**Background**

Water parks and public pools want to lend guests a powered wheelchair that can be driven through spray and hosed down afterwards. Batteries and electronics don't last there. A small mobility firm will build a wheelchair driven by compressed air, to order, for parks that buy one or two at a time: about 10 a year.

**Goals**

- Carry a rider of 104 kg at 1.0 m/s or more on the level, for 2.5 km between fills.
- Climb access ramps of 1 in 12, and cross a 15 mm threshold from a standstill.
- Stand safely on a slope of 1 in 7, wet and with worn brakes.
- Stop and stay put when the rider lets go, uses an emergency stop or runs out of air.
- Let a helper push it without air, and not be drivable in that state.

**Constraints**

- Pass a doorway 800 mm clear, turn in a circle of 1.5 m, and be no longer than 1.2 m.
- Weigh no more than 70 kg with its air, so that two people can lift it.
- No electrical parts. Chlorinated water, sun and sand every day.
- Withstand 760 N down on each armrest (ISO 7176-8, rider of 100 kg), 1,000 N on the foot support, 82 N on the drive control, 400 N on the emergency stop and 300 N from a hand leaning on the air fittings.
- Fill from the park's 310 bar breathing-air supply through a quick-connect nipple.
- Materials and bought parts under €6,000 a chair, with no tooling that ten chairs a year can't repay.
- The firm has a general workshop for machining, sheet metal, tube work, welding, printing and sewing. Foundries, moulders, forges, spring makers, laser cutters, platers and heat treaters are within reach.

The designer's answer:

## What the ramps and the threshold ask

The chair is specified at 54.4 kg. With both tanks full I estimate 62 kg and work with that: 166 kg with the rider, or 1,628 N.

- Ramp of 1 in 12: 135 N of weight and about 32 N of rolling drag, so 167 N at the tyres.
- Parked on 1 in 7: 230 N, which is 230 × 0.13 / 2 = 15.0 N·m a wheel.
- Threshold of 15 mm: with some 1,100 N on the 260 mm drive wheels, and 75 / 0.524 = 143 N more that their torque takes off the casters, about 75 N·m for the pair.

## Choices that shape the chair

| Question | Chosen | Rejected | Why |
|---|---|---|---|
| Air store | two 9 litre carbon-wrapped tanks | one such tank | Over 2.5 km, two allow about 2 litres of free air a metre, or both motors at about 3 bar. One allows about 1 bar, little above rolling drag. |
| Tank material | carbon-wrapped, 7.4 kg filled | steel, about 16 kg filled | Steel adds 17 kg and passes 70 kg. |
| Tank position | necks raised 23° over the axle | level, ahead of the brakes | Level tanks push the feet about 300 mm forward, to some 1.25 m overall. |
| Chain ratio | 15:18 | 15:33 | 15:33 gives 67 N·m, still short of the threshold's 75, at only 0.73 m/s and 1.8 times the air. |
| Parking | spring brakes, released by air | air trapped in the motors | Motors leak, so the chair would creep. |

## Two air motors and a short chain

Each side has a bought radial piston motor giving 16 N·m at 6 bar. Through the chain at 95 % that is 18 N·m at the wheel, or 277 N for both. The ramp needs 10.9 N·m a wheel. The drive's rating of 590°/s is 1.34 m/s at the tyre.

Chain pull is 16 / 0.0229 = 700 N, light work for ANSI 35 chain. The motor slides back in slots to tension it.

An open chain could catch fingers, so each runs in a printed guard on two screws. Its slots, and the gap that it leaves to the side plate, are 4 mm wide: water gets through and fingers don't. It has room for the 4.8 mm that the motor moves back by the time the chain has stretched by 2 %.

The 19.05 mm axle runs in two sealed stainless bearings. The tyre's centre overhangs the outer one by 73 mm. At three times the static load, 1.65 kN, that is 121 N·m and about 180 MPa. Cold-drawn 316 yields at 350 MPa. In steady rolling a third of the 180 MPa reverses at every turn. Key seats and bearing edges about double that to 120 MPa, against roughly 240 for fatigue in dry air; the axle's life in pool water is to be tested.

## Brakes that need air to let go

A spring pushes a 52 mm piston against a 140 mm disc on each axle. It gives 850 N on new pads and 675 N after 5 mm of wear. Worn and wet, with 35 N of seal drag and friction of 0.25, the torque is 2 × 0.25 × 640 × 0.06 = 19.2 N·m. Air on the piston's 1,923 mm² gives 1,150 N at 6 bar, against 905 N of lifted spring.

The caliper floats on two pins, so uneven wear can't bend the disc.

Each brake opens only once its own motor's line stands at 3.5 bar. That is 162 N for the pair, more than the 135 N that pulls the chair down a 1 in 12 ramp, so it doesn't roll back there.

Because the brake waits for that pressure, a creeping start begins with a delay and a step, which I estimate at 0.2 m with nothing to damp it. A one-way throttle in each brake's elbow eases the pads off. It lets the air out freely, so the brakes close no later.

For pushing, a lever beside the seat draws both pistons back by cable. Its cam first shuts off the drive air.

## A cage round the tanks

The cage is 25.4 mm tube with rails 400 mm apart. Side plates carry axles and motors; casters stand at the front corners and anti-tip wheels behind.

The clevises hold the anti-tip wheels 20 mm below their screws. Level with the screws, the wheels would touch only after the chair had leaned back about 13.5°. Here they touch at about 10° and, with 54 mm under them, clear the foot of a 1 in 7 slope (319 / 7 = 46 mm).

A knock of 1 kN at a caster's axle puts 101 N·m into its 17 mm stem: 210 MPa against 350.

The seat stands on clamps and two struts. With 1,000 N on the foot plate, each end of the front cross tube takes 1,240 N, 105 mm from its strut. At the drain hole in the tube's middle that is about 160 MPa, below the roughly 240 MPa of 6061-T6.

An armrest under 760 N sees 274 N·m at its socket, or 343 MPa. 6061-T6 would yield, so the armrests are alloy steel.

## How ten a year are made

A mould for the tank cups would be spread over 20 pieces a year, so they are printed. The drive wheels are bought with cast rims for the same reason.

| Pieces | Material | Process | What it asks of the shape |
|---|---|---|---|
| Cage and seat tubes | 6061-T6 | bent soft, notched, TIG welded, heat treated | one bend radius for all 25.4 mm tube; drain holes at low points |
| Side, rear and hinge plates | 6061-T6 | laser; side plates tapped | flat outlines |
| Gauge panel | 5052-H32 | laser, bent | 6 mm inside radius; screwed on, so it keeps its temper |
| Joystick plate | 7075-T6 | laser, tapped | flat |
| Housings, adapters, axle and stem spacers | 6061-T6 | turned | round sections |
| Caster arms, calipers, manifold | 6061-T6 | milled | pockets and holes that a straight tool can reach |
| Sprockets, pistons, caster and anti-tip wheel spacers | stainless 303 | turned, milled | round blanks |
| Axles, caster stems | stainless 316 | turned, ground | plain seats |
| Brake discs | stainless 420 | laser | flat |
| Caster forks | 42CrMo4 | bent plate | two 45° bends at each shoulder |
| Armrests | 42CrMo4, tempered | bent tube | 105 mm radius |
| Tank cups, saddles, chain guards | ASA | printed | thick walls |
| Sling, backrest | fabric | sewn | sleeves for the sling's edge strips |

Bought parts include tanks, regulator, valves, joystick, chains, wheels and bearings.

## Where the air runs

There are no electric wires. The regulator brings 310 bar down to 6. Supply passes a shut-off and the freewheel's interlock to a manifold at the rear. Five 8 mm hoses hang under the right armrest: one supply and four drive lines. Holding valves throttle the motors' exhaust, which checks the chair downhill. Each brake has a 4 mm line. The stop button vents the joystick's supply, and then the brakes close.

## Building and servicing it

Weld and heat treat the cage, then paint its blue tubes. Build axle units and brake cylinders on the bench, then bolt them in. Motors, sprockets, chains, chain guards and wheels follow, then casters, manifold, tanks, seat and hoses. Last come the leak test and the setting of valves, throttles and cables. A drive wheel comes off once its hub cap and one screw are out. Two more screws then free the chain guard. To change a tank, the seat, regulator, tank valve and straps come off first.

## Check against the brief

- **104 kg, 1.0 m/s:** rated at 1.34 m/s; to be tested under load.
- **2.5 km:** to be tested; it holds if the motors average under 3 bar, or the stronger ones that the threshold needs under (3 + 1) × 16 / 33 − 1 = 0.9 bar.
- **Ramp of 1 in 12:** met, 277 N against 167 N.
- **15 mm threshold from rest:** missed. The drive wheels' 36 N·m climbs about 4 mm; higher ones need a run-up, to be tested. This is the price of speed and range. It takes motors that start with 75 / (2 × 1.2 × 0.95) = 33 N·m each and, to save the range, holding valves that open below 0.9 bar instead of 1.5; speed, weight, air use, chain load, backward tipping and the brakes' opening pressure must then be worked out again. The casters ask less: 528 × 45 / 60 = 396 N, or 51 N·m for the pair. The drive tyres must also grip the wet edge with a friction of 61 / 115 = 0.53, to be tested; if they slip, they need a better tread or a larger diameter.
- **Parked on 1 in 7:** 19.2 N·m against 15.0 on paper; the wet friction of the pads, and of the drive tyres, which alone are braked, is to be tested.
- **Stopping, and pushing without air:** provided; to be tested. I estimate 65 to 85 N at the lever's grip.
- **Doorway:** met, 645 mm wide driving ahead and 770 mm with both casters turned outward.
- **Turning circle:** met, 1.49 m when it turns on the spot with the casters at their worst position.
- **Length:** met, 954 mm, or 1,037 mm with the casters forward.
- **70 kg:** about 62 kg estimated; to be weighed.
- **No electrical parts:** met.
- **Chlorinated water, sun and sand:** to be tested. Stainless 303 and 420 pit sooner than 316, so sprockets, pistons or discs that suffer must change material.
- **Armrests, 760 N:** met in the tube, which is ordered tempered, at 650 MPa yield or more; the socket's weld is to be tested. A 104 kg rider scales the stress to 357 MPa.
- **Foot support, 1,000 N:** met with the load in the middle of the plate, about 160 MPa in the front cross tube against 240; a load at one side is to be worked out before release.
- **Drive control, 82 N:** to be tested on the bought joystick.
- **Emergency stop, 400 N:** met in its plate, 174 MPa against 480; the grip of the plate's clamps on the armrest is to be tested.
- **Air fittings, 300 N:** met in the regulator's shelf, about 60 MPa against the roughly 160 at which 5052-H32 yields; the other fittings are to be tested.
- **310 bar filling:** met by the ratings, 400 bar for the nipple and cross and 310 for the tank valves, tanks and regulator; the two braided hoses are ordered for 310 bar or more.
- **€6,000:** not costed; materials and bought parts must be priced and added up before release. Stock tube, bought wheels and printed cups serve it.

Weak spots, and what must change:

- The throttles damp the step at a creeping start, but too slow a release lets the motors build pressure and lengthens it, so their setting is to be tested.
- Above about 6° the chair can give a little before it climbs. The stronger motors must hold it as the brakes open: at 3.5 bar they pull 162 × 33 / 16 = 334 N, against 230 N on 1 in 7; to be tested there.
- The chains are plated steel, which will wear in pool water. Each is changed once it has stretched by 2 %.
- Whether the anti-tip wheels catch the chair in time is to be shown by a tilt test.

## Rolling back and the 15 mm threshold

The model that follows doesn't have the stronger motors and their holding valves yet. They hold up release because they keep the chair from rolling back and the brief asks for the threshold. The throttles' setting, the tilt test and the foot support's load at one side hold it up too, because people could be hurt, and so does the costing.

design.py (build123d, millimetres) builds the pieces and their assembly, and ends with product, the parts list, where each made piece names the folder of its shop programs. Its other words: bodies: what moves as one, the first standing still; joins: how the copies of a body hold; joints: a tree, each at 0 in the pose drawn; stops: copies that meet at the end of a range; couples: gears, screws, belts and cables; followers: pushed along until they touch; rolls: how it runs on the floor; springs: their two ends; cables: drawn only; order: each copy with the way it comes from, and how far; show: about six seconds of the product at work; along: threaded on before the wire is fixed; bends: pressed aside as the other moves; seat: steadied by a rider; carries: the load of its use; yearly: how many are made in a year; spec: the ratings, loads, sizes and flows of such a product; drives: what moves each axis; tools: tool points with their payload; tolerances: datums, sizes and fits that matter, by piece. Part 1 of 4:

FILE: design.py
"""A rear-wheel-drive power wheelchair that runs on compressed air.

It faces -x, the drive axle lies at x = 0, and side -1 is its left.
Names that begin with A_ are distances from the middle plane.
"""
from functools import cache
from math import acos, asin, atan2, cos, degrees, hypot, pi, radians, sin, sqrt, tan
from typing import NamedTuple

from build123d import *


SIDES = (-1, 1)
X, Y, Z = Vector(1, 0, 0), Vector(0, 1, 0), Vector(0, 0, 1)
BASE = (Align.CENTER, Align.CENTER, Align.MIN)
COARSE = {4: 0.7, 5: 0.8, 6: 1.0, 8: 1.25, 12: 1.75}
CLEAR = {4: 4.5, 5: 5.5, 6: 6.6, 8: 8.4}
CLOSE = {6: 6.2, 8: 8.1}  # holes for bolts that carry a moment in shear
G18, G18_PITCH = 9.73, 0.907  # G1/8 pipe thread
G14, G14_PITCH = 13.16, 1.337  # G1/4 pipe thread

# Cage
TUBE, WALL, BEND = 25.4, 3.18, 50.8
COPE, EAR = 25.5, 5  # hole saw for the tube ends; a notched end stops EAR short of the other tube's axis
VENT = 3
DRAIN_HEIGHT, X_DRAIN, A_FOOT_DRAIN = 20, -220, 75  # every hollow drains at its lowest: upright tubes just above their weld, level ones underneath
A_RAIL, A_REAR_POST, A_PANEL_POST = 200, 134, 96
Z_LOW, Z_NOSE, Z_MID, Z_REAR, Z_TOP = 71, 184, 234, 296, 397
X_NOSE, X_CROSS, X_KNEE, X_SHORT_POST, X_TOP_CROSS, X_DROP = -471, -450, -385, -356, -322, -310
X_CREST, X_LOW_POST, X_TOP_POST, X_RISE, X_REAR = -220, -143, -85, 122, 250
SLOPE = 20
PLATE, THIN_PLATE = 6.35, 4.76
A_PLATE_IN, A_PLATE_OUT = A_RAIL - PLATE / 2, A_RAIL + PLATE / 2
X_PLATE_END = 230
SEAM_BREAK = 25  # a motor plate's inboard seam to the lower rail stops this far each side of the axle, so that the housing's flange lies flat
REAR_PLATE_Z = (88, 250)
LUG_SPIGOT, LUG_SPIGOT_D, LUG_COLLAR, LUG_LENGTH, LUG_HOLE, LUG_FLAT, LUG_HEIGHT = 12, 18.4, 5, 36, 24, 12.7, 72
RIVET_NUT_D, RIVET_NUT_LENGTH, RIVET_NUT_THREAD, RIVET_NUT_HEAD = 7, 11, 6, 0.5  # M5, wherever a screw goes into a tube
PANEL_T, PANEL_R, PANEL_HALF, PANEL_Z, SHELF_HALF = THIN_PLATE, 6, 104, (312, 382), 50
PANEL_SCREWS = (324, 370)  # from the front into each panel post
X_PANEL = X_REAR - TUBE / 2 - RIVET_NUT_HEAD

# Drive
Z_AXLE, TYRE_WIDTH, WIDTH = 130, 80, 645
AXLE_D, AXLE_FIT, AXLE_SEAT = 19.05, 19.02, 19.06
R12_D, R12_W = 41.28, 11.11  # R12 ball bearing, 3/4 inch bore
TIGHT, TIGHT_IN_PLASTIC, STRETCH = 0.02, 0.09, 0.97  # bearing seats under size; rubber sleeves are made to this share of their seats
A_HOUSING, HOUSING_LENGTH, HOUSING_D, FLANGE_D, FLANGE_T, FLANGE_PCD = 140, 75, 54, 90, 10, 72
SPACER_LENGTH, SPACER_D = 7, 27
CHAIN_PITCH, CHAIN_LINKS, BUSH_D, TOOTH_WIDTH = 9.525, 50, 5.08, 4.2  # ANSI 35 chain
MOTOR_TEETH, AXLE_TEETH, SPROCKET_LENGTH = 15, 18, 16
CHAIN_CENTRES, CHAIN_ANGLE, CHAIN_TAKE_UP = 159.5, 24, 20
# The chain guard, outward from the motor plate; its screws lie on the line from the axle to the motor, inside the chain's loop
GUARD_R, GUARD_WALL, GUARD_GAP, GUARD_DEPTH, GUARD_FLOOR, GUARD_SCREWS = 35, 3, 4, 32.5, 14, (52, 80)
A_TEETH = A_HOUSING + HOUSING_LENGTH + SPACER_LENGTH
A_WHEEL = A_TEETH + SPROCKET_LENGTH + SPACER_LENGTH
RIM_WIDTH, RIM_D, BEAD_D, LIP, WEB, WINDOWS, WINDOW_CHAMFER = 75, 169, 160, 8, 12, 5, 2
WHEEL_FACE, WHEEL_POCKET, WHEEL_BORE_LENGTH, CAP_D, CAP_T = 67, (24, 73.5), 53, 38, 2.5
WHEEL_TURN = -36
RIM_BOLT_PCD, RIM_RING_BORE, SPOKE_DENT = 130, 110, (69, 6, 18, 2)
KEY, KEY_FLOOR, KEYWAY_TO = 4.76, 6.85, 11.8  # 3/16 inch square keys
MOTOR_D, MOTOR_LENGTH, MOTOR_PCD, MOTOR_SHAFT, MOTOR_PORTS = 150, 84, 110, 14, 16
MOTOR_KEY, MOTOR_KEY_FLOOR, MOTOR_KEYWAY_TO = 5, 4, 9.3  # DIN 6885 key
A_MOTOR_SHOULDER = A_TEETH + TOOTH_WIDTH - SPROCKET_LENGTH
STUDS = [(198, 267), (198, 116), (-108, 200), (-108, 116)]
END_PLAY, END_WASHER_T = 0.5, 7

# Brake: a spring cylinder in a caliper that floats on two pins, so that worn pads still meet the disc
DISC_D, DISC_T, DISC_PCD, DISC_BORE = 140, 1.9, 44, 33  # six-bolt disc standard
ADAPTER_LENGTH, ADAPTER_FACE = 20, 18
PAD_RADIUS, PAD_D, PAD_T, PAD_STUD = 60, 18, 4, 6
A_DISC = A_HOUSING - ADAPTER_FACE
A_JAW, A_CYLINDER = 137, 113
CALIPER_HALF, EAR_HALF, CALIPER_BACK, BRIDGE = 30, 13, -48, -14
CALIPER_BOLTS, GUIDE_PINS = [(-39, -7.5), (-39, 7.5)], [(-39, -22), (-39, 22)]
GUIDE_D, GUIDE_LENGTH, GUIDE_THREAD, GUIDE_BORE, FLOAT = 8, 50, 11, 8.3, 1  # ISO 7379 shoulder screws; the jaw stands FLOAT off its bracket
GUIDE_SEAT = 20  # each shoulder stands this deep in a bored seat of the bracket, which takes the braking moment off its thread
BRACKET_FOOT, BRACKET_COLUMN, BRACKET_SCREWS = 8, -80, [(-36, -13), (-36, 13)]
BORE, ROD, CYLINDER_HALF, CYLINDER_LENGTH, CYLINDER_FLOOR, CAP_SCREWS = 52, 16, 31, 80, 14, 48
# The piston follows the pads by up to WEAR, and then its collar meets the floor with both seals still in their bores and clear of the port.
PISTON_HEAD, WEAR, STROKE, BRAKE_CAP_T, BRAKE_SPIGOT, BRAKE_PORT = (20, 31), 5, 1.5, 6, 2, 17
CAP_DRAIN_PCD, CAP_DRAIN_D, CAP_RELIEF_D = 50, 4, 14  # however the cap is turned, one drain lies at the bottom of the bore and the others vent it
# The spring presses with 850 N on new pads and 675 N at the end of WEAR
SPRING_WIRE, SPRING_D, SPRING_COILS, SPRING_FREE, SPRING_GUIDE = 6, 50, 3.75, 71, (37, 4)
SPRING_FITTED = CYLINDER_LENGTH - BRAKE_SPIGOT - PISTON_HEAD[1]
ROD_SEAL, HEAD_SEAL, ROD_LEAD = 10, 27.5, 0.8

# Freewheel: a lever outboard of the right upper rail draws both pistons back by Bowden cables, and its cam shuts off the drive air
# Of its pull, 4 mm go into the stretch of wire and sheath and STROKE lifts the pads; the rest is slack at the nipple, more than WEAR.
RELEASE_PULL, CABLE_STRETCH = 12, 4
CABLE_SLACK = RELEASE_PULL - CABLE_STRETCH - STROKE
WIRE, NIPPLE, SHEATH, SHEATH_SEAT, ANCHOR_LENGTH, ANCHOR_SEAT = 2.5, 6, 6, 4, 8, (14, 5.5)
X_RELEASE, RELEASE_SCREWS, RELEASE_DROP, RELEASE_LENGTH, RELEASE_SWING = 0, 38, 22, 220, 120
RELEASE_FACE, RELEASE_BODY, RELEASE_PLANE, INTERLOCK_PLANE = 20, (14, 36), 54, 46  # outward from the rail's axis
CAM_R, NOTCH_SLOPE, PLUNGER_D, PLUNGER_TRAVEL = 24, 20, 8, 3

# Casters and anti-tips
X_STEM, A_STEM, ARM_HEIGHT, ARM_BOSS, ARM_CHEEK, STEM_SEAT = -566, 268, 74, 38, 13, 11
Z_ARM = (Z_NOSE + Z_MID) / 2
ARM_BOLT_D, ARM_BOLT_LENGTH, ARM_WASHER_T = 8, 25, 1.6  # ISO 7379 shoulder screws in reamed holes
CASTER_D, CASTER_WIDTH, CASTER_HUB, TRAIL, SWIVEL = 150, 38, 42, 42, {-1: 70, 1: 10}
FORK_T, FORK_R, FORK_TOP, FORK_SHOULDER, FORK_TOE = 3.42, 8.6, (-24, 16), 15, 13
FORK_FACET = 7.5  # each shoulder is two bends of 45 degrees, so that the brake's punch clears the other leg
Z_FORK = Z_ARM - ARM_HEIGHT / 2 - 3
WHEEL_SPACER, SPACER_OD = 3, 12
FORK_GAP = CASTER_HUB + 2 * WHEEL_SPACER
X_TIP, A_TIP, Z_CLEVIS, TIP_DROP, TIP_D, TIP_HUB = 319, 87, 109, 20, 70, 24
Z_TIP = Z_CLEVIS - TIP_DROP  # the wheels touch once the chair has leaned back 10 degrees
CLEVIS_HALF, CLEVIS_HEIGHT, CLEVIS_BASE, CLEVIS_SCREWS = 20, 25.4, 20, 10

# Tanks and air
TANK_D, TANK_LENGTH, TANK_SHOULDER, TANK_HEEL, NECK_D = 174, 535, 433, 67, 42
X_TANK, A_TANK, Z_TANK, TANK_ANGLE = -411, 92, 164, 23
CUP_DEPTH, CUP_WALL, CUP_PLAY, X_CUP_BOLT = 140, 4, 1, -333
CUP_HALF = 90  # flat flanks keep each cup 5 mm from the cage and its welds, and 4 mm from its twin
CUP_LINER, LINER_T = (75, 135), 1.5  # foam takes up the play that a wound tank needs
STRAPS = {"rubber": (383, 40, 3), "steel": (290, 22, 0.8)}  # place along the tank, width, thickness
# Both straps pass round the tank and the bar of a metal bracket on the tank rail. Places along the tank and below its axis
SADDLE, SADDLE_HALF, SADDLE_DEPTH, FOOT_WIDTH = (271, 411), 22, 100, 30
MOUNT_T, MOUNT_BAR, MOUNT_LIP, MOUNT_LEG, MOUNT_SOLE, MOUNT_HEEL, X_MOUNT_BOLTS = 12.7, (95, 117), 91, (405, 430), (36, 100), 25, (48, 88)
TIE_DEPTH, TIE_SCREWS = (125, 185), (137, 173)
VALVE_STEM, VALVE_OUTLET = 28, 80
X_REGULATOR, Z_SHELF, Z_GAUGE, Z_SHUT_OFF, Z_CROSS, REGULATOR_SCREWS = 163, 300, 347, 330, 266, 16
MANIFOLD_DEPTH, MANIFOLD_HALF, MANIFOLD_HEIGHT, Z_MANIFOLD = 40, 65, 36, 196
MOTOR_LINES, PORT_HEIGHT, CHANNEL_X, GALLERY_X = (-52, -30, 30, 52), 12, -25, -9
A_HOLDING, HOLDING_HEIGHT, VALVE_HEIGHT = 41, 26, 16
VALVE_SCREWS = [(-8, 0), (8, 0)]
A_MANIFOLD_SCREW, Z_MANIFOLD_SCREW = 16, 219
FITTING, ELBOW, SMALL_ELBOW = 16, (13, 22), (8, 14)

# Seat, in its own frame: u rearward along the rails, w up the back posts
X_SEAT, Z_SEAT, SEAT_TILT, A_SEAT = -16, 480, 7, 190
SEAT_TUBE, SEAT_WALL, SEAT_BEND = 34.93, 2.4, 90
U_RAIL_END, U_KNEE, U_FRONT_CROSS, U_REAR_CROSS, CROSS_DROP, CROSS_ANGLE = 40, -481, -263, -5, 40, 30
X_LEG, A_LEG, Z_SHIN, Z_ANKLE = -520, 148, 365, 195
FOOT_TUBE, FOOT_BEND, Z_FOOT, Z_FOOT_TOP, Z_FOOT_BOLT, SLEEVE_LENGTH = 19.05, 38, 150, 265, 222, 50
FOOT_PLATE = (-80, 50)  # ahead of and behind the hoop
SLING_U, SLING_T, SLING_EDGE, SLING_DIP, SLING_R = (-402, -22), 2, 10, 15, 20
SLING_SCREWS = [*[-382 + 92 * k for k in range(4)], -58]
STRIP_WIDTH, STRIP_T = 16, THIN_PLATE
SLEEVE_R, SLEEVE_SLOPE, SLEEVE_DROP, SLEEVE_SEAM = 2.5, 45, 3.5, 12
X_CLAMP, Z_PIVOT, CLAMP_WIDTH, CLAMP_SCREW_STEP, TONGUE, CLAMP_GAP, JAW_WALL = -111, 442, 22, 17.5, 5, 0.5, 5
CLAMP_T, HEEL, TONGUE_END = 9.5, 6.5, 7
CLAMP_PIN = 5  # a spring pin through jaws and tube keeps each clamp from sliding
A_STRUT, STRUT_SCREW = 85, 32
POST_W, POST_BOLTS, BACK_SCREWS = (19, 404), (32, 112), (158, 235, 385)  # the top screw lies under the pad
CORE_D, CORE_LENGTH = 20.8, 106  # fills the foot of each back post, so that its bolts clamp solid metal
POST_BORE, RAIL_BORE, STUB_FIT, BORE_SPARE = 21, 30.5, 30.3, 3  # posts and rails are bored for core and stub after welding and heat treatment
W_BRACE, U_BRACE, BRACE_TUBE = 198, 97, 19.05
RAIL_BOLTS, LINK_BOLT = (-31, 20), (24, 27)
BACK_W, BACK_NOTCH, BACK_T, BACK_CORNER, BACK_TAIL, BACK_ANGLE, BACK_STRAIGHT = (30, 408), 124, 3, 6.7, 12, 35, 45
HEM_W, HEM_T, LUMBAR_W = 352, 1, 64
POST_PAD_W, POST_PAD_D = (262, 412), 50
X_SOCKET, SOCKET_Z, SOCKET_D, Z_ARM_BOLT, STUB_D, STUB_LENGTH = 77, (440, 495), 31.75, 486, 30, 82
SOCKET_BORE, SOCKET_SLIT, SLIT_LENGTH, STUB_SCREWS = 22.5, 2.4, 30, (12, 24)
SOCKET_WELD, SOCKET_FILLER = 6, 4643  # leg of the TIG fillet all round the stub, and a filler that hardens to T6 with the weldment
ARM_TUBE, ARM_WALL, ARM_BEND, Z_ARM_FOOT, Z_ARM_KINK, X_ELBOW, A_ARM, Z_ELBOW, ARM_RISE = 22.23, 3.18, 105, 430, 530, 92, 235, 699, 2
ARM_PAD, ARM_PAD_D, ARM_REACH = (113, 397), 33, {-1: 397, 1: 454}  # from the elbow forward
STICK_CLAMPS, STICK_CLAMP_WIDTH, STICK_BOLTS, STICK_FOOT, STICK_EAR = (408, 444), 16, 20, 2.9, 9
STICK_PLATE, STICK_PLATE_HALF, STICK_PLATE_NECK, STICK_PLATE_T, STICK_AT = (400, 630), 56, 40, THIN_PLATE, 529
STICK_BODY, STICK_NECK, STICK_PCD, STICK_LENGTH, STICK_TILT = 100, 64, 80, 123, 20
HOSE_STRAPS, BUNDLE_DROP, BUNDLE_R = (362, 182), 32, 11.7  # the hoses hang under the right arm pad
STICK_PORTS, STICK_PORT_X = [(-17, -32), (0, -32), (17, -32), (-8.5, -48)], 62
STICK_PLUGS = [(95, -10), (108, -21), (95, -38), (110, -38)]  # angle and height of the plugged drillings in its side
STICK_SUPPLY = (36, -18, -95)
STOP_AT, STOP_SCREWS, STOP_BUTTON, STOP_TRAVEL, STOP_DEPTH = (68, -34), 19.5, 24, 6, 45  # outboard of the joystick


# Frames
def frame(origin, z=Z, x=None):
    return Location(Plane(origin, x_dir=x, z_dir=z))


def outward(side, a, x=0, z=Z_AXLE, turn=0):
    """A frame at a from the middle plane, its z pointing out of that side."""
    return Pos(x, side * a, z) * Rot(-90 * side, 0, 0) * Rot(0, 0, -side * turn)


def inward(side, a, x=0, z=Z_AXLE, turn=0):
    return outward(side, a, x, z, turn) * FLIP


def point(place, x=0, y=0, z=0):
    return (place * Pos(x, y, z)).position


def way(place, x=0, y=0, z=1):
    return point(place, x, y, z) - place.position


def polar(radius, angle):
    return radius * cos(radians(angle)), radius * sin(radians(angle))


def ring(diameter, count, start=0):
    return [polar(diameter / 2, start + 360 * k / count) for k in range(count)]


def behind(screws, grip):
    """The nuts of these screws."""
    return [place * Pos(0, 0, -grip) * FLIP for place in screws]


FLIP = Rot(180, 0, 0)
SEAT = Pos(X_SEAT, 0, Z_SEAT) * Rot(0, SEAT_TILT, 0)
TANK = Pos(X_TANK, 0, Z_TANK) * Rot(0, 90 - TANK_ANGLE, 0)  # z along the tank, x toward the floor
PIVOT = point(SEAT.inverse(), X_CLAMP, 0, Z_PIVOT)
X_MOTOR, Z_MOTOR = polar(CHAIN_CENTRES, CHAIN_ANGLE)[0], Z_AXLE + polar(CHAIN_CENTRES, CHAIN_ANGLE)[1]
Z_TOP_CROSS = Z_TOP - (X_CREST - X_TOP_CROSS) * tan(radians(SLOPE))
X_DIP = X_RISE - (Z_REAR - Z_MID) / tan(radians(SLOPE))


# Features
class Drilled(NamedTuple):
    """A hole. With a pitch it is tapped to its depth; a blind one is drilled on for `beyond` and ends in the drill's point."""
    at: tuple
    along: Vector
    d: float
    depth: float
    pitch: float = 0
    beyond: float = 0

    @property
    def core(self):
        return round(self.d - self.pitch + 0.001, 1) if self.pitch else self.d


def tapped(at, along, d, depth, blind=True):
    return Drilled(at, along, d, depth, COARSE[d], 3 * COARSE[d] * blind)


def across(centre, along, d, size):
    """A hole right through a tube or bar of that size."""
    return Drilled(Vector(centre) - along * (size / 2), along, d, size)


def notch(centre, along, d=COPE, size=TUBE):
    return across(centre, along, d, size + 12)


def drill(holes):
    for hole in holes:
        with Locations(Plane(hole.at, z_dir=hole.along)):
            Cylinder(hole.d / 2, hole.depth, align=BASE, mode=Mode.SUBTRACT)
            if hole.beyond:
                Cylinder(hole.core / 2, hole.depth + hole.beyond, align=BASE, mode=Mode.SUBTRACT)
                with Locations((0, 0, hole.depth + hole.beyond)):
                    Cone(hole.core / 2, 0, 0.3 * hole.core, align=BASE, mode=Mode.SUBTRACT)


def outline(corners, plane=Plane.XY):
    """A polygon; a corner with a third number is rounded to that radius."""
    with BuildSketch(plane) as sketch:
        Polygon(*[corner[:2] for corner in corners], align=None)
        for corner in corners:
            if len(corner) > 2:
                fillet(sketch.vertices().sort_by_distance((*corner[:2], 0))[0], corner[2])
    return sketch.sketch


def half_section(corners):
    """Corners (radius, z) of a turned piece."""
    return outline(corners, Plane.XZ)


def block(x, y, z, mode=Mode.ADD):
    with Locations((x[0], y[0], z[0])):
        Box(x[1] - x[0], y[1] - y[0], z[1] - z[0], align=Align.MIN, mode=mode)


def rod(start, along, d, length, mode=Mode.ADD):
    with Locations(Plane(start, z_dir=along)):
        Cylinder(d / 2, length, align=BASE, mode=mode)


def hexagon(start, along, flats, length, mode=Mode.ADD):
    with BuildSketch(Plane(start, z_dir=along)) as sketch:
        RegularPolygon(flats / 2, 6, major_radius=False)
    extrude(sketch.sketch, length, mode=mode)


def turned(section, holes=()):
    with BuildPart() as piece:
        revolve(half_section(section), Axis.Z)
        drill(holes)
    return piece.part


def sleeve(bore, d, length):
    return [(bore / 2, 0), (d / 2, 0), (d / 2, length), (bore / 2, length)]


def ring_groove(middle, width, root):
    with Locations((0, 0, middle - width / 2)):
        add(turned(sleeve(root, root + 6, width)), mode=Mode.SUBTRACT)


class Tube(NamedTuple):
    corners: list
    holes: list = []
    d: float = TUBE
    wall: float = WALL
    bend: float = BEND
    bores: list = []


def swept(tube):
    start, second = Vector(tube.corners[0]), Vector(tube.corners[1])
    with BuildPart() as piece:
        with BuildLine() as path:
            if len(tube.corners) > 2:
                FilletPolyline(*tube.corners, radius=tube.bend)
            else:
                Line(*tube.corners)
        with BuildSketch(Plane(start, z_dir=second - start)):
            Circle(tube.d / 2)
            Circle(tube.d / 2 - tube.wall, mode=Mode.SUBTRACT)
        sweep(path=path.wire())
        drill([*tube.bores, *tube.holes])
    return piece.part


def both_sides(left):
    return left + [(x, -y, z) for x, y, z in reversed(left)]


# The cage: 6061 tube, bent soft, notched and TIG welded. Each weldment is then solution treated, set true and aged to T6.
RELEASE_HOLES = [Drilled((X_RELEASE + side * RELEASE_SCREWS, A_RAIL + TUBE / 2, Z_TOP), -Y, RIVET_NUT_D, 5) for side in SIDES]
PANEL_POST_HOLES = [Drilled((TUBE / 2, 0, z - Z_REAR), -X, RIVET_NUT_D, 5) for z in PANEL_SCREWS]


def upper_rail(side):
    y, z_knee = side * A_RAIL, Z_TOP - (X_CREST - X_KNEE) * tan(radians(SLOPE))
    return Tube([(X_KNEE, y, Z_MID + EAR), (X_KNEE, y, z_knee), (X_CREST, y, Z_TOP), (X_REAR, y, Z_TOP), (X_REAR, 0, Z_TOP)],
                [notch((X_KNEE, y, Z_MID), X), Drilled((X_KNEE - TUBE / 2, y, Z_MID + DRAIN_HEIGHT), X, VENT, TUBE / 2),
                 across((X_CLAMP, y, Z_TOP), Y, CLAMP_PIN, TUBE), *RELEASE_HOLES * (side > 0)])


def post(length, foot=X, head=X, vent=DRAIN_HEIGHT):
    """A straight tube between two others that lie along foot and head, `length` apart; its vent for welding is also its drain."""
    return Tube([(0, 0, EAR), (0, 0, length - EAR)],
                [notch((0, 0, 0), foot), notch((0, 0, length), head), Drilled((-TUBE / 2, 0, vent), X, VENT, TUBE / 2)])


UPPER_RAILS = {side: upper_rail(side) for side in SIDES}
MIDDLE_RAIL = Tube(both_sides([(X_NOSE, -A_RAIL, Z_MID), (X_DIP, -A_RAIL, Z_MID), (X_RISE, -A_RAIL, Z_REAR), (X_REAR, -A_RAIL, Z_REAR)]),
                   [Drilled((X_REAR, 0, Z_REAR - TUBE / 2), Z, VENT, TUBE / 2),
                    *[Drilled((X_DRAIN, side * A_RAIL, Z_MID - TUBE / 2), Z, VENT, TUBE / 2) for side in SIDES]])
LOWER_RAIL = Tube(both_sides([(X_NOSE, -A_RAIL, Z_NOSE), (X_DROP, -A_RAIL, Z_NOSE), (X_DROP + Z_NOSE - Z_LOW, -A_RAIL, Z_LOW), (X_REAR, -A_RAIL, Z_LOW)]),
                  [Drilled((X_REAR, 0, Z_LOW - TUBE / 2), Z, VENT, TUBE / 2)])
TANK_RAIL = Tube([(X_CROSS, 0, Z_NOSE - EAR), (X_CROSS, 0, Z_LOW), (X_REAR - EAR, 0, Z_LOW)],
                 [notch((X_CROSS, 0, Z_NOSE), Y), notch((X_REAR, 0, Z_LOW), Y),
                  *[across((x, 0, Z_LOW), Z, CLEAR[6], TUBE) for x in (X_CUP_BOLT, *X_MOUNT_BOLTS)]])
SIDE_POST, SHORT_POST = post(Z_MID - Z_LOW), post(Z_MID - Z_NOSE)
REAR_POST, PANEL_POST = post(Z_REAR - Z_LOW, Y, Y), post(Z_TOP - Z_REAR, Y, Y)
CROSS_TUBE = post(2 * A_RAIL, Y, Y, vent=A_RAIL)


def make_upper_rail_left():
    return swept(UPPER_RAILS[-1])


def make_upper_rail_right():
    return swept(UPPER_RAILS[1])


def make_middle_rail():
    return swept(MIDDLE_RAIL)


def make_lower_rail():
    return swept(LOWER_RAIL)


def make_tank_rail():
    return swept(TANK_RAIL)


def make_side_post():
    return swept(SIDE_POST)


def make_short_post():
    return swept(SHORT_POST)


def make_rear_post():
    return swept(REAR_POST)


def make_panel_post():
    return swept(PANEL_POST._replace(holes=PANEL_POST.holes + PANEL_POST_HOLES))


def make_cross_tube():
    return swept(CROSS_TUBE)


LUG_AXES = (Z_NOSE - Z_ARM, Z_MID - Z_ARM)
LUG_HOLES = [across((x, 0, LUG_HOLE), Y, ARM_BOLT_D, LUG_FLAT) for x in LUG_AXES]


def make_caster_lug():
    """One tongue across the ends of both rails; a spigot in each sets it true for welding."""
    with BuildPart() as lug:
        with BuildSketch():
            SlotCenterToCenter(Z_MID - Z_NOSE, TUBE)
        extrude(amount=LUG_COLLAR)
        with BuildSketch():
            RectangleRounded(LUG_HEIGHT, LUG_FLAT, 2)
        extrude(amount=LUG_LENGTH)
        for x in LUG_AXES:
            rod((x, 0, 0), -Z, LUG_SPIGOT_D, LUG_SPIGOT)
        drill(LUG_HOLES)
    return lug.part


GUARD_TAPS = [tapped((x, Z_AXLE + z, 0), Z, 5, PLATE, blind=False) for x, z in [polar(r, CHAIN_ANGLE) for r in GUARD_SCREWS]]


def make_motor_plate():
    """Drawn in the chair's x and z."""
    under = TUBE / 2 + 0.1
    shift = under * tan(radians(SLOPE / 2))
    front, low = X_LOW_POST + under, Z_LOW + under
    with BuildPart() as plate:
        extrude(outline([(front, low, 12), (X_PLATE_END, low, 20), (X_PLATE_END, Z_REAR - under, 24), (X_RISE + shift, Z_REAR - under, BEND - under),
                         (X_DIP + shift, Z_MID - under, BEND + under), (front, Z_MID - under, 12)]), PLATE)
        drill(GUARD_TAPS)
        with BuildSketch():
            with Locations((0, Z_AXLE)):
                Circle(HOUSING_D / 2 + 0.15)
                with Locations(*ring(FLANGE_PCD, 4, 45)):
                    Circle(CLEAR[6] / 2)
            # The motor slides back in these slots to tension the chain.
            with Locations(Pos(X_MOTOR, Z_MOTOR) * Rot(0, 0, CHAIN_ANGLE) * Pos(CHAIN_TAKE_UP / 2 - 3, 0)):
                SlotCenterToCenter(CHAIN_TAKE_UP - 6, 28)
                with Locations(*[(x + 2, y) for x, y in ring(MOTOR_PCD, 4)]):
                    SlotCenterToCenter(CHAIN_TAKE_UP + 4, CLEAR[6])
            for d, places in ((CLEAR[6], STUDS), (5, [(158, 270), (164, 256)]), (8, [(202, 170), (207, 154)]), (13, [(-22, 203), (22, 203)])):
                with Locations(*places):
                    Circle(d / 2)
        extrude(amount=PLATE, mode=Mode.SUBTRACT)
    return plate.part


CLEVIS_HOLES = [(side * A_TIP + y, Z_CLEVIS) for side in SIDES for y in (-CLEVIS_SCREWS, CLEVIS_SCREWS)]


def make_rear_plate():
    """Drawn in the chair's y and z."""
    pitch, half = 26, A_REAR_POST - TUBE / 2 - 0.1
    spare = [(side * (A_MANIFOLD_SCREW + pitch * k), Z_MANIFOLD_SCREW) for side in SIDES for k in (1, 2, 3)]
    spare += [(side * A_MANIFOLD_SCREW, z) for side in SIDES for z in (192, 169, 101)] + [(y, z + 21) for y, z in CLEVIS_HOLES]
    ports = [(pitch * (k - 2.5), 148) for k in range(6)] + [(pitch * (k - 1.5), 123) for k in range(4)]
    screws = CLEVIS_HOLES + [(side * A_MANIFOLD_SCREW, Z_MANIFOLD_SCREW) for side in SIDES]
    with BuildPart() as plate:
        with BuildSketch():
            with Locations((0, sum(REAR_PLATE_Z) / 2)):
                RectangleRounded(2 * half, REAR_PLATE_Z[1] - REAR_PLATE_Z[0], 12)
            for d, places in ((5, spare), (13, ports), (CLEAR[6], screws)):
                with Locations(*places):
                    Circle(d / 2, mode=Mode.SUBTRACT)
        extrude(amount=PLATE)
    return plate.part


PANEL_FACE = [(-SHELF_HALF, PANEL_Z[0]), (-PANEL_HALF, PANEL_Z[0], 4), (-PANEL_HALF, PANEL_Z[1], 4),
              (PANEL_HALF, PANEL_Z[1], 4), (PANEL_HALF, PANEL_Z[0], 4), (SHELF_HALF, PANEL_Z[0])]
GAUGE_HOLE, SHELF_LENGTH = 54, X_PANEL - X_REGULATOR + 28
PANEL_HOLES = [(side * A_PANEL_POST, z) for side in SIDES for z in PANEL_SCREWS]
SHELF_HOLES = [(X_PANEL - X_REGULATOR + x, d) for x, d in ((0, 18), (-REGULATOR_SCREWS, CLEAR[4]), (REGULATOR_SCREWS, CLEAR[4]))]


def make_gauge_panel():
    """The panel stands at x = 0. It is screwed to the finished cage and so keeps its temper: 300 N on the regulator is 60 MPa in the shelf."""
    with BuildPart() as panel:
        extrude(outline([(0, PANEL_Z[0]), (0, Z_SHELF - PANEL_T, PANEL_R + PANEL_T), (-SHELF_LENGTH, Z_SHELF - PANEL_T), (-SHELF_LENGTH, Z_SHELF),
                         (-PANEL_T, Z_SHELF, PANEL_R), (-PANEL_T, PANEL_Z[0])], Plane.XZ), SHELF_HALF, both=True)
        extrude(outline(PANEL_FACE, Plane.YZ), PANEL_T, dir=-X)
        drill([Drilled((0, 0, Z_GAUGE), -X, GAUGE_HOLE, PANEL_T), *[Drilled((-x, 0, Z_SHELF), -Z, d, PANEL_T) for x, d in SHELF_HOLES],
               *[Drilled((0, y, z), -X, CLEAR[5], PANEL_T) for y, z in PANEL_HOLES]])
    return panel.part


# The drive
FLANGE_FACE = A_PLATE_IN - A_HOUSING
SEAT_R = (R12_D - TIGHT) / 2
HOUSING_SECTION = [(SEAT_R + 0.5, 0), (HOUSING_D / 2 - 1, 0), (HOUSING_D / 2, 1), (HOUSING_D / 2, FLANGE_FACE - FLANGE_T), (FLANGE_D / 2 - 0.5, FLANGE_FACE - FLANGE_T),
                   (FLANGE_D / 2, FLANGE_FACE - FLANGE_T + 0.5), (FLANGE_D / 2, FLANGE_FACE), (HOUSING_D / 2, FLANGE_FACE), (HOUSING_D / 2, HOUSING_LENGTH - 1),
                   (HOUSING_D / 2 - 1, HOUSING_LENGTH), (SEAT_R + 0.5, HOUSING_LENGTH), (SEAT_R, HOUSING_LENGTH - 0.5), (SEAT_R, HOUSING_LENGTH - R12_W),
                   (18, HOUSING_LENGTH - R12_W), (18, R12_W), (SEAT_R, R12_W), (SEAT_R, 0.5)]
HOUSING_HOLES = [tapped((x, y, FLANGE_FACE), -Z, 6, FLANGE_T, blind=False) for x, y in ring(FLANGE_PCD, 4, 45) + BRACKET_SCREWS]


def make_axle_housing():
    return turned(HOUSING_SECTION, HOUSING_HOLES)


A_AXLE = A_HOUSING - ADAPTER_LENGTH + END_PLAY
AXLE_LENGTH = A_WHEEL + WHEEL_BORE_LENGTH - END_PLAY - A_AXLE
JOURNAL = (A_HOUSING - A_AXLE, A_HOUSING + HOUSING_LENGTH - A_AXLE)
AXLE_SECTION = [(0, 0), (AXLE_FIT / 2 - 0.8, 0), (AXLE_FIT / 2, 0.8), (AXLE_FIT / 2, JOURNAL[0] - 0.5), (AXLE_SEAT / 2, JOURNAL[0]), (AXLE_SEAT / 2, JOURNAL[1]),
                (AXLE_FIT / 2, JOURNAL[1] + 0.5), (AXLE_FIT / 2, AXLE_LENGTH - 0.8), (AXLE_FIT / 2 - 0.8, AXLE_LENGTH), (0, AXLE_LENGTH)]
AXLE_HOLES = [tapped((0, 0, 0), Z, 8, 16), tapped((0, 0, AXLE_LENGTH), -Z, 8, 16)]
SHORT_KEY, LONG_KEY = 14, 38
AXLE_KEYS = [(A_HOUSING - ADAPTER_LENGTH / 2 - A_AXLE, SHORT_KEY), (A_TEETH + SPROCKET_LENGTH / 2 - A_AXLE, SHORT_KEY), (A_WHEEL + WHEEL_BORE_LENGTH / 2 - A_AXLE, LONG_KEY)]


def key_seat(middle, length, width, floor):
    with BuildSketch(Plane((floor, 0, middle), x_dir=Z, z_dir=X)) as sketch:
        SlotOverall(length, width)
    extrude(sketch.sketch, width, mode=Mode.SUBTRACT)


def keyway(width, to, length):
    block((0, to), (-width / 2, width / 2), (0, length), Mode.SUBTRACT)


def make_axle():
    with BuildPart() as axle:
        revolve(half_section(AXLE_SECTION), Axis.Z)
        drill(AXLE_HOLES)
        for middle, length in AXLE_KEYS:
            key_seat(middle, length, KEY, KEY_FLOOR)
    return axle.part


BEARING_SPACER_SECTION = sleeve(19.5, SPACER_D, HOUSING_LENGTH - 2 * R12_W)
AXLE_SPACER_SECTION = sleeve(19.5, SPACER_D, SPACER_LENGTH)
END_WASHER_SECTION = [(CLEAR[8] / 2, 0), (14, 0), (14, END_WASHER_T - 1), (13, END_WASHER_T), (9, END_WASHER_T), (CLEAR[8] / 2, END_WASHER_T - 9 + CLEAR[8] / 2)]


def make_bearing_spacer():
    return turned(BEARING_SPACER_SECTION)


def make_axle_spacer():
    return turned(AXLE_SPACER_SECTION)


def make_end_washer():
    return turned(END_WASHER_SECTION)


def pitch_radius(teeth):
    return CHAIN_PITCH / 2 / sin(pi / teeth)


def tip_radius(teeth):
    return round(CHAIN_PITCH * (0.6 + 1 / tan(pi / teeth)) / 2, 1)


def sprocket_section(teeth, bore, hub):
    r, tip = bore / 2, tip_radius(teeth)
    return [(r + 0.5, 0), (tip, 0), (tip, TOOTH_WIDTH), (hub / 2, TOOTH_WIDTH), (hub / 2, SPROCKET_LENGTH - 0.5), (hub / 2 - 0.5, SPROCKET_LENGTH),
            (r + 0.5, SPROCKET_LENGTH), (r, SPROCKET_LENGTH - 0.5), (r, 0.5)]


def tooth_gaps(teeth):
    """Each gap is a seat for the bush between two flanks struck from the neighbouring seats."""
    seat, pitch = BUSH_D / 2 + 0.08, pitch_radius(teeth)
    centre, neighbour = Vector(pitch, 0), Vector(polar(pitch, -360 / teeth))
    flank = [neighbour + ((centre - neighbour).normalized() * (CHAIN_PITCH - seat)).rotate(Axis.Z, -angle) for angle in (0, 20, 40)]
    other = [Vector(p.X, -p.Y) for p in flank]
    with BuildSketch() as gap:
        with BuildLine():
            ThreePointArc(*flank)
            ThreePointArc(flank[0], centre - X * seat, other[0])
            ThreePointArc(*other)
            Line(flank[2], other[2])
        make_face()
    with BuildSketch() as gaps:
        with PolarLocations(0, teeth):
            add(gap.sketch)
    return gaps.sketch


def sprocket(section, teeth, key, keyway_to):
    with BuildPart() as wheel:
        revolve(half_section(section), Axis.Z)
        extrude(tooth_gaps(teeth), TOOTH_WIDTH, dir=Z, mode=Mode.SUBTRACT)
        keyway(key, keyway_to, SPROCKET_LENGTH)
    return wheel.part


AXLE_SPROCKET_SECTION, MOTOR_SPROCKET_SECTION = sprocket_section(AXLE_TEETH, AXLE_D, 38), sprocket_section(MOTOR_TEETH, MOTOR_SHAFT, 28)


def make_axle_sprocket():
    return sprocket(AXLE_SPROCKET_SECTION, AXLE_TEETH, KEY, KEYWAY_TO)


def make_motor_sprocket():
    return sprocket(MOTOR_SPROCKET_SECTION, MOTOR_TEETH, MOTOR_KEY, MOTOR_KEYWAY_TO)


def make_chain_guard():
    """Alike above and below, so that it serves both sides. No way in to the chain is wider than 4 mm."""
    near, far = GUARD_SCREWS
    with BuildPart() as guard:
        with BuildSketch(Plane.XY.offset(GUARD_GAP)):
            with Locations((CHAIN_CENTRES / 2, 0)):
                SlotCenterToCenter(CHAIN_CENTRES, 2 * (GUARD_R + GUARD_WALL))
        extrude(amount=GUARD_DEPTH - GUARD_GAP)
        with BuildSketch(Plane.XY.offset(GUARD_GAP)):
            with Locations((CHAIN_CENTRES / 2, 0)):
                SlotCenterToCenter(CHAIN_CENTRES, 2 * GUARD_R)
        extrude(amount=GUARD_DEPTH - GUARD_WALL - GUARD_GAP, mode=Mode.SUBTRACT)
        with BuildSketch():
            with Locations(((near + far) / 2, 0)):
                SlotCenterToCenter(far - near, 22)
        extrude(amount=GUARD_DEPTH)
        with BuildSketch():
            Circle(21)  # round the axle sprocket's hub
            with Locations((86, 0)):
                with GridLocations(12, 50, 11, 2):
                    SlotOverall(16, 4, rotation=90)
        extrude(amount=GUARD_DEPTH, mode=Mode.SUBTRACT)
        drill([Drilled((r, 0, GUARD_DEPTH), -Z, 11, GUARD_DEPTH - GUARD_FLOOR) for r in GUARD_SCREWS])
        drill([Drilled((r, 0, 0), Z, CLEAR[5], GUARD_FLOOR) for r in GUARD_SCREWS])
    return guard.part


# A stock power-chair wheel: its inner flange is a ring that bolts on after the flat-free tyre.
WHEEL_SECTION = [(AXLE_D / 2 + 0.5, 0), (WHEEL_POCKET[0], 0), (WHEEL_POCKET[0], LIP), (BEAD_D / 2, LIP), (BEAD_D / 2, RIM_WIDTH - LIP), (RIM_D / 2, RIM_WIDTH - LIP),
                 (RIM_D / 2, RIM_WIDTH - 1), (RIM_D / 2 - 1, RIM_WIDTH), (RIM_D / 2 - 2.5, RIM_WIDTH), (RIM_D / 2 - 8, WHEEL_FACE), (CAP_D / 2 + 0.5, WHEEL_FACE),
                 (CAP_D / 2, WHEEL_FACE - 0.5), (CAP_D / 2, WHEEL_BORE_LENGTH), (AXLE_D / 2, WHEEL_BORE_LENGTH), (AXLE_D / 2, 0.5)]
WINDOW = [(32, 0, 3.5), (67, -26, 3.5), (74, 0, 60), (67, 26, 3.5)]
RIM_BOLTS = ring(RIM_BOLT_PCD, WINDOWS, 180 / WINDOWS)


def make_drive_wheel():
    with BuildPart() as wheel:
        revolve(half_section(WHEEL_SECTION), Axis.Z)
        revolve(half_section(sleeve(2 * WHEEL_POCKET[0], 2 * WHEEL_POCKET[1], WHEEL_FACE - WEB)), Axis.Z, mode=Mode.SUBTRACT)
        with BuildSketch():
            with PolarLocations(0, WINDOWS):
                add(outline(WINDOW))
        extrude(amount=RIM_WIDTH, mode=Mode.SUBTRACT)
        windows = [wire for wire in wheel.faces().filter_by(Plane.XY).filter_by_position(Axis.Z, WHEEL_FACE - 1, WHEEL_FACE + 1)[0].inner_wires() if len(wire.edges()) > 1]
        chamfer([edge for wire in windows for edge in wire.edges()], WINDOW_CHAMFER)
        keyway(KEY, KEYWAY_TO, WHEEL_BORE_LENGTH)
        for x, y in RIM_BOLTS:
            rod((x, y, LIP), Z, 18, WHEEL_FACE - WEB - LIP)
        radius, long, wide, deep = SPOKE_DENT
        with BuildSketch(Plane.XY.offset(WHEEL_FACE)):
            with PolarLocations(radius, WINDOWS, 180 / WINDOWS):
                RectangleRounded(long, wide, 2)
        extrude(amount=-deep, mode=Mode.SUBTRACT)
    return wheel.part


def make_rim_ring():
    with BuildPart() as rim:
        revolve(half_section([(RIM_RING_BORE / 2, 0), (RIM_D / 2 - 1, 0), (RIM_D / 2, 1), (RIM_D / 2, LIP), (RIM_RING_BORE / 2, LIP)]), Axis.Z)
        for x, y in RIM_BOLTS:
            hexagon((x, y, 0), -Z, 10, 4)
    return rim.part


HUB_CAP_RECESS, HUB_CAP_SKIRT = (30, 8), CAP_D - 0.2
HUB_CAP_GROOVE = (-4, 2.65, 34.7)  # for the O-ring that holds it in the wheel
HUB_CAP_SECTION = [(0, 0), (HUB_CAP_RECESS[0] / 2, 0), (HUB_CAP_RECESS[0] / 2, -HUB_CAP_RECESS[1]), (HUB_CAP_SKIRT / 2 - 0.6, -HUB_CAP_RECESS[1]),
                   (HUB_CAP_SKIRT / 2, 1 - HUB_CAP_RECESS[1]), (HUB_CAP_SKIRT / 2, 0), (22, 0), (22, 1), (19, CAP_T), (0, CAP_T)]
HUB_CAP_HOLES = [Drilled((-11, 7, CAP_T), -Z, 4, CAP_T)]  # to prise it off


def make_hub_cap():
    with BuildPart() as cap:
        revolve(half_section(HUB_CAP_SECTION), Axis.Z)
        ring_groove(*HUB_CAP_GROOVE)
        drill(HUB_CAP_HOLES)
    return cap.part


# The brake
ADAPTER_SECTION = [(AXLE_D / 2 + 0.3, 0), (14, 0), (14, 3), (26.5, 3), (27, 3.5), (27, ADAPTER_FACE), (DISC_BORE / 2, ADAPTER_FACE), (DISC_BORE / 2, ADAPTER_LENGTH - 0.3),
                   (DISC_BORE / 2 - 0.3, ADAPTER_LENGTH), (AXLE_D / 2 + 0.3, ADAPTER_LENGTH), (AXLE_D / 2, ADAPTER_LENGTH - 0.3), (AXLE_D / 2, 0.3)]
ADAPTER_HOLES = [tapped((x, y, ADAPTER_FACE), -Z, 5, ADAPTER_FACE - 3, blind=False) for x, y in ring(DISC_PCD, 6, 30)]


def make_disc_adapter():
    with BuildPart() as adapter:
        revolve(half_section(ADAPTER_SECTION), Axis.Z)
        drill(ADAPTER_HOLES)
        keyway(KEY, KEYWAY_TO, ADAPTER_LENGTH)
    return adapter.part


def make_brake_disc():
    with BuildPart() as disc:
        with BuildSketch():
            Circle(DISC_D / 2)
            Circle(DISC_BORE / 2 + 0.15, mode=Mode.SUBTRACT)
            with Locations(*ring(DISC_PCD, 6, 30)):
                Circle(CLEAR[5] / 2, mode=Mode.SUBTRACT)
            with PolarLocations(0, 6):
                add(outline([(29, -8, 4), (46, -19, 4), (46, 19, 4), (29, 8, 4)]), mode=Mode.SUBTRACT)
            with Locations(*ring(2 * PAD_RADIUS - 8, 12, 15), *ring(2 * PAD_RADIUS + 8, 12)):
                Circle(2, mode=Mode.SUBTRACT)
        extrude(amount=DISC_T)
    return disc.part


BRACKET_HEIGHT = A_PLATE_IN - FLANGE_T - A_JAW - FLOAT
BRACKET_HOLES = [Drilled((x, y, BRACKET_FOOT), -Z, CLEAR[6], BRACKET_FOOT) for x, y in BRACKET_SCREWS]
BRACKET_SEATS = [Drilled((x - PAD_RADIUS, y, BRACKET_HEIGHT), -Z, GUIDE_D, GUIDE_SEAT) for x, y in GUIDE_PINS]
BRACKET_TAPS = [tapped((x - PAD_RADIUS, y, BRACKET_HEIGHT - GUIDE_SEAT), -Z, 6, 14) for x, y in GUIDE_PINS]


def make_caliper_bracket():
    with BuildPart() as bracket:
        block((CALIPER_BACK - PAD_RADIUS, -HOUSING_D / 2 - 1), (-CALIPER_HALF, CALIPER_HALF), (0, BRACKET_FOOT))
        block((CALIPER_BACK - PAD_RADIUS, BRACKET_COLUMN), (-CALIPER_HALF, CALIPER_HALF), (0, BRACKET_HEIGHT))
        drill([*BRACKET_HOLES, *BRACKET_SEATS, *BRACKET_TAPS])
    return bracket.part


JAW_T, JAW_HEIGHT = A_JAW - A_DISC - PAD_T, A_JAW - A_CYLINDER
JAW_HOLES = [Drilled((x, y, JAW_HEIGHT), -Z, GUIDE_BORE, JAW_HEIGHT) for x, y in GUIDE_PINS] + \
            [tapped((x, y, JAW_HEIGHT), -Z, 6, 18) for x, y in CALIPER_BOLTS]
JAW_PAD_HOLE = Drilled((0, 0, JAW_T), -Z, PAD_STUD, JAW_T)


def make_caliper_jaw():
    with BuildPart() as jaw:
        extrude(outline([(CALIPER_BACK, -CALIPER_HALF), (12, -CALIPER_HALF, 14), (12, CALIPER_HALF, 14), (CALIPER_BACK, CALIPER_HALF)]), JAW_T)
        block((CALIPER_BACK, BRIDGE), (-CALIPER_HALF, CALIPER_HALF), (0, JAW_HEIGHT))
        drill([*JAW_HOLES, JAW_PAD_HOLE])
    return jaw.part


CAP_CORNERS = [(x * CAP_SCREWS / 2, y * CAP_SCREWS / 2) for x in SIDES for y in SIDES]
CYLINDER_HOLES = [tapped((x, y, CYLINDER_LENGTH), -Z, 5, 16) for x, y in CAP_CORNERS]
CYLINDER_EAR_HOLES = [Drilled((x, y, 0), Z, CLEAR[6], CYLINDER_FLOOR) for x, y in CALIPER_BOLTS]
CYLINDER_PORT = tapped((CYLINDER_HALF, 0, BRAKE_PORT), -X, 5, CYLINDER_HALF - BORE / 2 + 1, blind=False)


def make_brake_cylinder():
    with BuildPart() as cylinder:
        with BuildSketch():
            RectangleRounded(2 * CYLINDER_HALF, 2 * CYLINDER_HALF, 4)
        extrude(amount=CYLINDER_LENGTH)
        ear = [(CALIPER_BACK, -EAR_HALF, 4), (-CYLINDER_HALF, -EAR_HALF, 10), (-CYLINDER_HALF, 4 - CYLINDER_HALF), (0, 4 - CYLINDER_HALF)]
        extrude(outline(ear + [(x, -y, *r) for x, y, *r in reversed(ear)]), CYLINDER_FLOOR)
        revolve(half_section([(0, 0), (ROD / 2 + ROD_LEAD, 0), (ROD / 2, ROD_LEAD), (ROD / 2, CYLINDER_FLOOR - ROD_LEAD), (ROD / 2 + ROD_LEAD, CYLINDER_FLOOR),
                              (BORE / 2, CYLINDER_FLOOR), (BORE / 2, CYLINDER_LENGTH - 1), (BORE / 2 + 1, CYLINDER_LENGTH), (0, CYLINDER_LENGTH)]), Axis.Z, mode=Mode.SUBTRACT)
        drill([*CYLINDER_HOLES, *CYLINDER_EAR_HOLES, CYLINDER_PORT])
    return cylinder.part


PISTON_TIP, PISTON_STOP = A_CYLINDER - (A_DISC - DISC_T - PAD_T), CYLINDER_LENGTH - BRAKE_SPIGOT - STROKE
ROD_R, HEAD_R = ROD / 2 - 0.03, BORE / 2 - 0.04
PISTON_SECTION = [(0, PISTON_TIP), (ROD_R - 0.8, PISTON_TIP), (ROD_R, PISTON_TIP + 0.8), (ROD_R, CYLINDER_FLOOR + WEAR), (12, CYLINDER_FLOOR + WEAR),
                  (12, PISTON_HEAD[0]), (HEAD_R - 0.5, PISTON_HEAD[0]), (HEAD_R, PISTON_HEAD[0] + 0.5),
                  (HEAD_R, PISTON_HEAD[1]), (SPRING_GUIDE[0] / 2, PISTON_HEAD[1]), (SPRING_GUIDE[0] / 2, PISTON_HEAD[1] + SPRING_GUIDE[1]),
                  (13, PISTON_HEAD[1] + SPRING_GUIDE[1]), (13, PISTON_STOP - 1), (12, PISTON_STOP), (0, PISTON_STOP)]
PISTON_GROOVES = [(ROD_SEAL, 2.65, 12.7), (HEAD_SEAL, 3.3, BORE - 4.2)]  # middle, width and root of the O-ring grooves
PISTON_PAD_HOLE = Drilled((0, 0, PISTON_TIP), Z, PAD_STUD, 5, beyond=1)
# The cable's nipple lies CABLE_SLACK behind its anchor, with room for the air to move the piston without it.
ANCHOR_BORE = Drilled((0, 0, PISTON_STOP), -Z, *ANCHOR_SEAT)
ANCHOR_TAP = Drilled((0, 0, PISTON_STOP - ANCHOR_BORE.depth), -Z, 8, 11, COARSE[8], 14)


def make_brake_piston():
    with BuildPart() as piston:
        revolve(half_section(PISTON_SECTION), Axis.Z)
        for groove in PISTON_GROOVES:
            ring_groove(*groove)
        drill([PISTON_PAD_HOLE, ANCHOR_BORE, ANCHOR_TAP])
    return piston.part


CAP_DRAINS = ring(CAP_DRAIN_PCD, 4)

BRAKE_CAP_HOLES = [*[Drilled((x, y, 0), Z, CLEAR[5], BRAKE_CAP_T) for x, y in CAP_CORNERS],
                   *[Drilled((x, y, 0), Z, CAP_DRAIN_D, BRAKE_CAP_T) for x, y in CAP_DRAINS],
                   Drilled((0, 0, -BRAKE_SPIGOT), Z, VENT, BRAKE_CAP_T + BRAKE_SPIGOT)]  # the wire's way
SHEATH_HOLE = Drilled((0, 0, BRAKE_CAP_T), -Z, SHEATH + 0.2, SHEATH_SEAT - 0.5, beyond=0.5)


def make_brake_cap():
    """The spigot is relieved round each drain, so that the spring's end can't cover it."""
    with BuildPart() as cap:
        with BuildSketch():
            RectangleRounded(2 * CYLINDER_HALF, 2 * CYLINDER_HALF, 4)
        extrude(amount=BRAKE_CAP_T)
        with BuildSketch():
            Circle((BORE - 0.2) / 2)
            with Locations(*CAP_DRAINS):
                Circle(CAP_RELIEF_D / 2, mode=Mode.SUBTRACT)
        extrude(amount=-BRAKE_SPIGOT)
        drill([*BRAKE_CAP_HOLES, SHEATH_HOLE])
    return cap.part


def make_brake_spring():
    return turned(sleeve(SPRING_D - 2 * SPRING_WIRE, SPRING_D, SPRING_FITTED))


# Casters and anti-tips
ARM_BOLT = (X_NOSE - LUG_HOLE - X_STEM, A_STEM - A_RAIL)
ARM_HOLES = [across((*ARM_BOLT, z - Z_ARM), Y, ARM_BOLT_D, 2 * ARM_CHEEK) for z in (Z_NOSE, Z_MID)]
STEM_BEARING, STEM_BORE = (17, 30, 7), 25  # 6903 ball bearings
STEM_SEAT_D = STEM_BEARING[1] - TIGHT


def make_caster_arm():
    """Alike above and below, so that it serves the right side turned over."""
    (x, y), slot = ARM_BOLT, LUG_FLAT / 2 + 0.1
    heading = Rot(0, 0, 53)
    nose = [tuple(point(heading, 0, s * ARM_BOSS / 2))[:2] for s in SIDES]
    with BuildPart() as arm:
        with BuildSketch():
            add(outline([nose[0], (x - 11, y - ARM_CHEEK, 6), (x + 11, y - ARM_CHEEK, 2), (x + 11, y - slot), (x - 18, y - slot, 5), (x - 18, y + slot, 5),
                         (x + 11, y + slot), (x + 11, y + ARM_CHEEK, 2), (x - 29, y + ARM_CHEEK, 10), nose[1]]))
            Circle(ARM_BOSS / 2)
            with Locations(heading):
                for start, end, half in ((20, 44, 13), (48, 74, 11.5)):
                    with Locations(((start + end) / 2, 0)):
                        RectangleRounded(end - start, 2 * half, 5, mode=Mode.SUBTRACT)
        extrude(amount=ARM_HEIGHT / 2, both=True)
        half, seat = ARM_HEIGHT / 2, STEM_SEAT_D / 2
        upper = [(STEM_BORE / 2, half - STEM_SEAT), (seat, half - STEM_SEAT), (seat, half - 0.5), (seat + 0.5, half), (0, half)]
        revolve(half_section(upper + [(r, -z) for r, z in reversed(upper)]), Axis.Z, mode=Mode.SUBTRACT)
        drill(ARM_HOLES)
    return arm.part


STEM_BEARINGS = (Z_ARM - ARM_HEIGHT / 2 + STEM_SEAT - STEM_BEARING[2] - Z_FORK, Z_ARM + ARM_HEIGHT / 2 - STEM_SEAT - Z_FORK)
STEM_LENGTH, STEM_CAP_T = STEM_BEARINGS[1] + STEM_BEARING[2], 6
STEM_FIT, STEM_THREAD, STEM_TAIL, STEM_RUN_OUT, STEM_WASHER_T = 16.99, 12, 23, 3, 2.5  # a nut under the crown holds the fork
STEM_COLLAR, STEM_SHOULDER = 28, 21
STEM_SPACER_SECTION = sleeve(17.5, STEM_SHOULDER, ARM_HEIGHT - 2 * STEM_SEAT)


def stem_section(seat=STEM_FIT):
    """A knock of 1 kN at the caster's axle is 210 MPa under the lower bearing; the cold-drawn bar yields at 350."""
    thread, r, collar, top = STEM_THREAD / 2, seat / 2, STEM_BEARINGS[0] - 1, STEM_LENGTH - 0.2
    return [(0, -STEM_TAIL), (thread - 1.2, -STEM_TAIL), (thread, 1.2 - STEM_TAIL), (thread, 0), (STEM_COLLAR / 2, 0), (STEM_COLLAR / 2, collar), (STEM_SHOULDER / 2, collar),
            (STEM_SHOULDER / 2, STEM_BEARINGS[0]), (r, STEM_BEARINGS[0]), (r, top - (r - 8)), (8, top), (0, top)]


STEM_HOLE = tapped((0, 0, STEM_LENGTH - 0.2), -Z, 5, 12)
STEM_CAP_SECTION = [(CLEAR[5] / 2, 0), (STEM_SHOULDER / 2, 0), (STEM_SHOULDER / 2, 1), (STEM_COLLAR / 2, 1), (STEM_COLLAR / 2, STEM_CAP_T - 1.5), (STEM_COLLAR / 2 - 1.5, STEM_CAP_T),
                    (5.65, STEM_CAP_T), (CLEAR[5] / 2, STEM_CAP_T - 5.65 + CLEAR[5] / 2)]


def make_caster_stem():
    return turned(stem_section(), [STEM_HOLE])


def make_stem_spacer():
    return turned(STEM_SPACER_SECTION)


def make_stem_cap():
    return turned(STEM_CAP_SECTION)


FORK_DROP, FORK_STEM_HOLE = Z_FORK - CASTER_D / 2, 12.2


def fork_leg():
    """Corners of a leg from its shoulder round its toe, in x and z."""
    head, hub = Vector(sum(FORK_TOP) / 2, -FORK_SHOULDER), Vector(TRAIL, -FORK_DROP)
    down = (hub - head).normalized()
    sideways = down.rotate(Axis.Z, 90) * ((FORK_TOP[1] - FORK_TOP[0]) / 2 * -down.Y)
    toes = [hub + down * FORK_TOE + sideways * s for s in SIDES]
    return [(FORK_TOP[0], -FORK_SHOULDER), *[(toe.X, toe.Y, 5) for toe in toes], (FORK_TOP[1], -FORK_SHOULDER)]


def make_caster_fork():
    inner, outer, low = FORK_GAP / 2, FORK_GAP / 2 + FORK_T, -FORK_DROP - 30
    facet = FORK_FACET + FORK_T * (1 - tan(radians(22.5)))
    inside = [(inner, low), (inner, -FORK_T - FORK_FACET, FORK_R), (inner - FORK_FACET, -FORK_T, FORK_R)]
    outside = [(outer - facet, 0, FORK_R + FORK_T), (outer, -facet, FORK_R + FORK_T), (outer, low)]
    with BuildPart() as fork:
        extrude(outline(outside + inside + [(-y, *rest) for y, *rest in reversed(outside + inside)], Plane.YZ), 100, both=True)
        extrude(outline([(FORK_TOP[0], 1), *fork_leg(), (FORK_TOP[1], 1)], Plane.XZ), FORK_GAP, both=True, mode=Mode.INTERSECT)
        drill([Drilled((0, 0, 0), -Z, FORK_STEM_HOLE, FORK_T), across((TRAIL, 0, -FORK_DROP), Y, CLEAR[8], 2 * outer)])
    return fork.part


WHEEL_BEARING = (8, 22, 7)  # 608 ball bearings
WHEEL_SPACER_SECTION = sleeve(8.2, SPACER_OD, WHEEL_SPACER)
CASTER_SPACER_SECTION, TIP_SPACER_SECTION = (sleeve(8.2, SPACER_OD, hub - 2 * WHEEL_BEARING[2]) for hub in (CASTER_HUB, TIP_HUB))


def make_wheel_spacer():
    return turned(WHEEL_SPACER_SECTION)


def make_caster_spacer():
    return turned(CASTER_SPACER_SECTION)


def make_tip_spacer():
    return turned(TIP_SPACER_SECTION)


CLEVIS_REACH = X_TIP - X_REAR - PLATE / 2
CLEVIS_TAPS = [tapped((0, y, 0), X, 6, 12) for y in (-CLEVIS_SCREWS, CLEVIS_SCREWS)]
CLEVIS_AXLE = across((CLEVIS_REACH, 0, -TIP_DROP), -Y, CLEAR[8], 2 * CLEVIS_HALF)
CLEVIS_GAP = TIP_HUB / 2 + WHEEL_SPACER
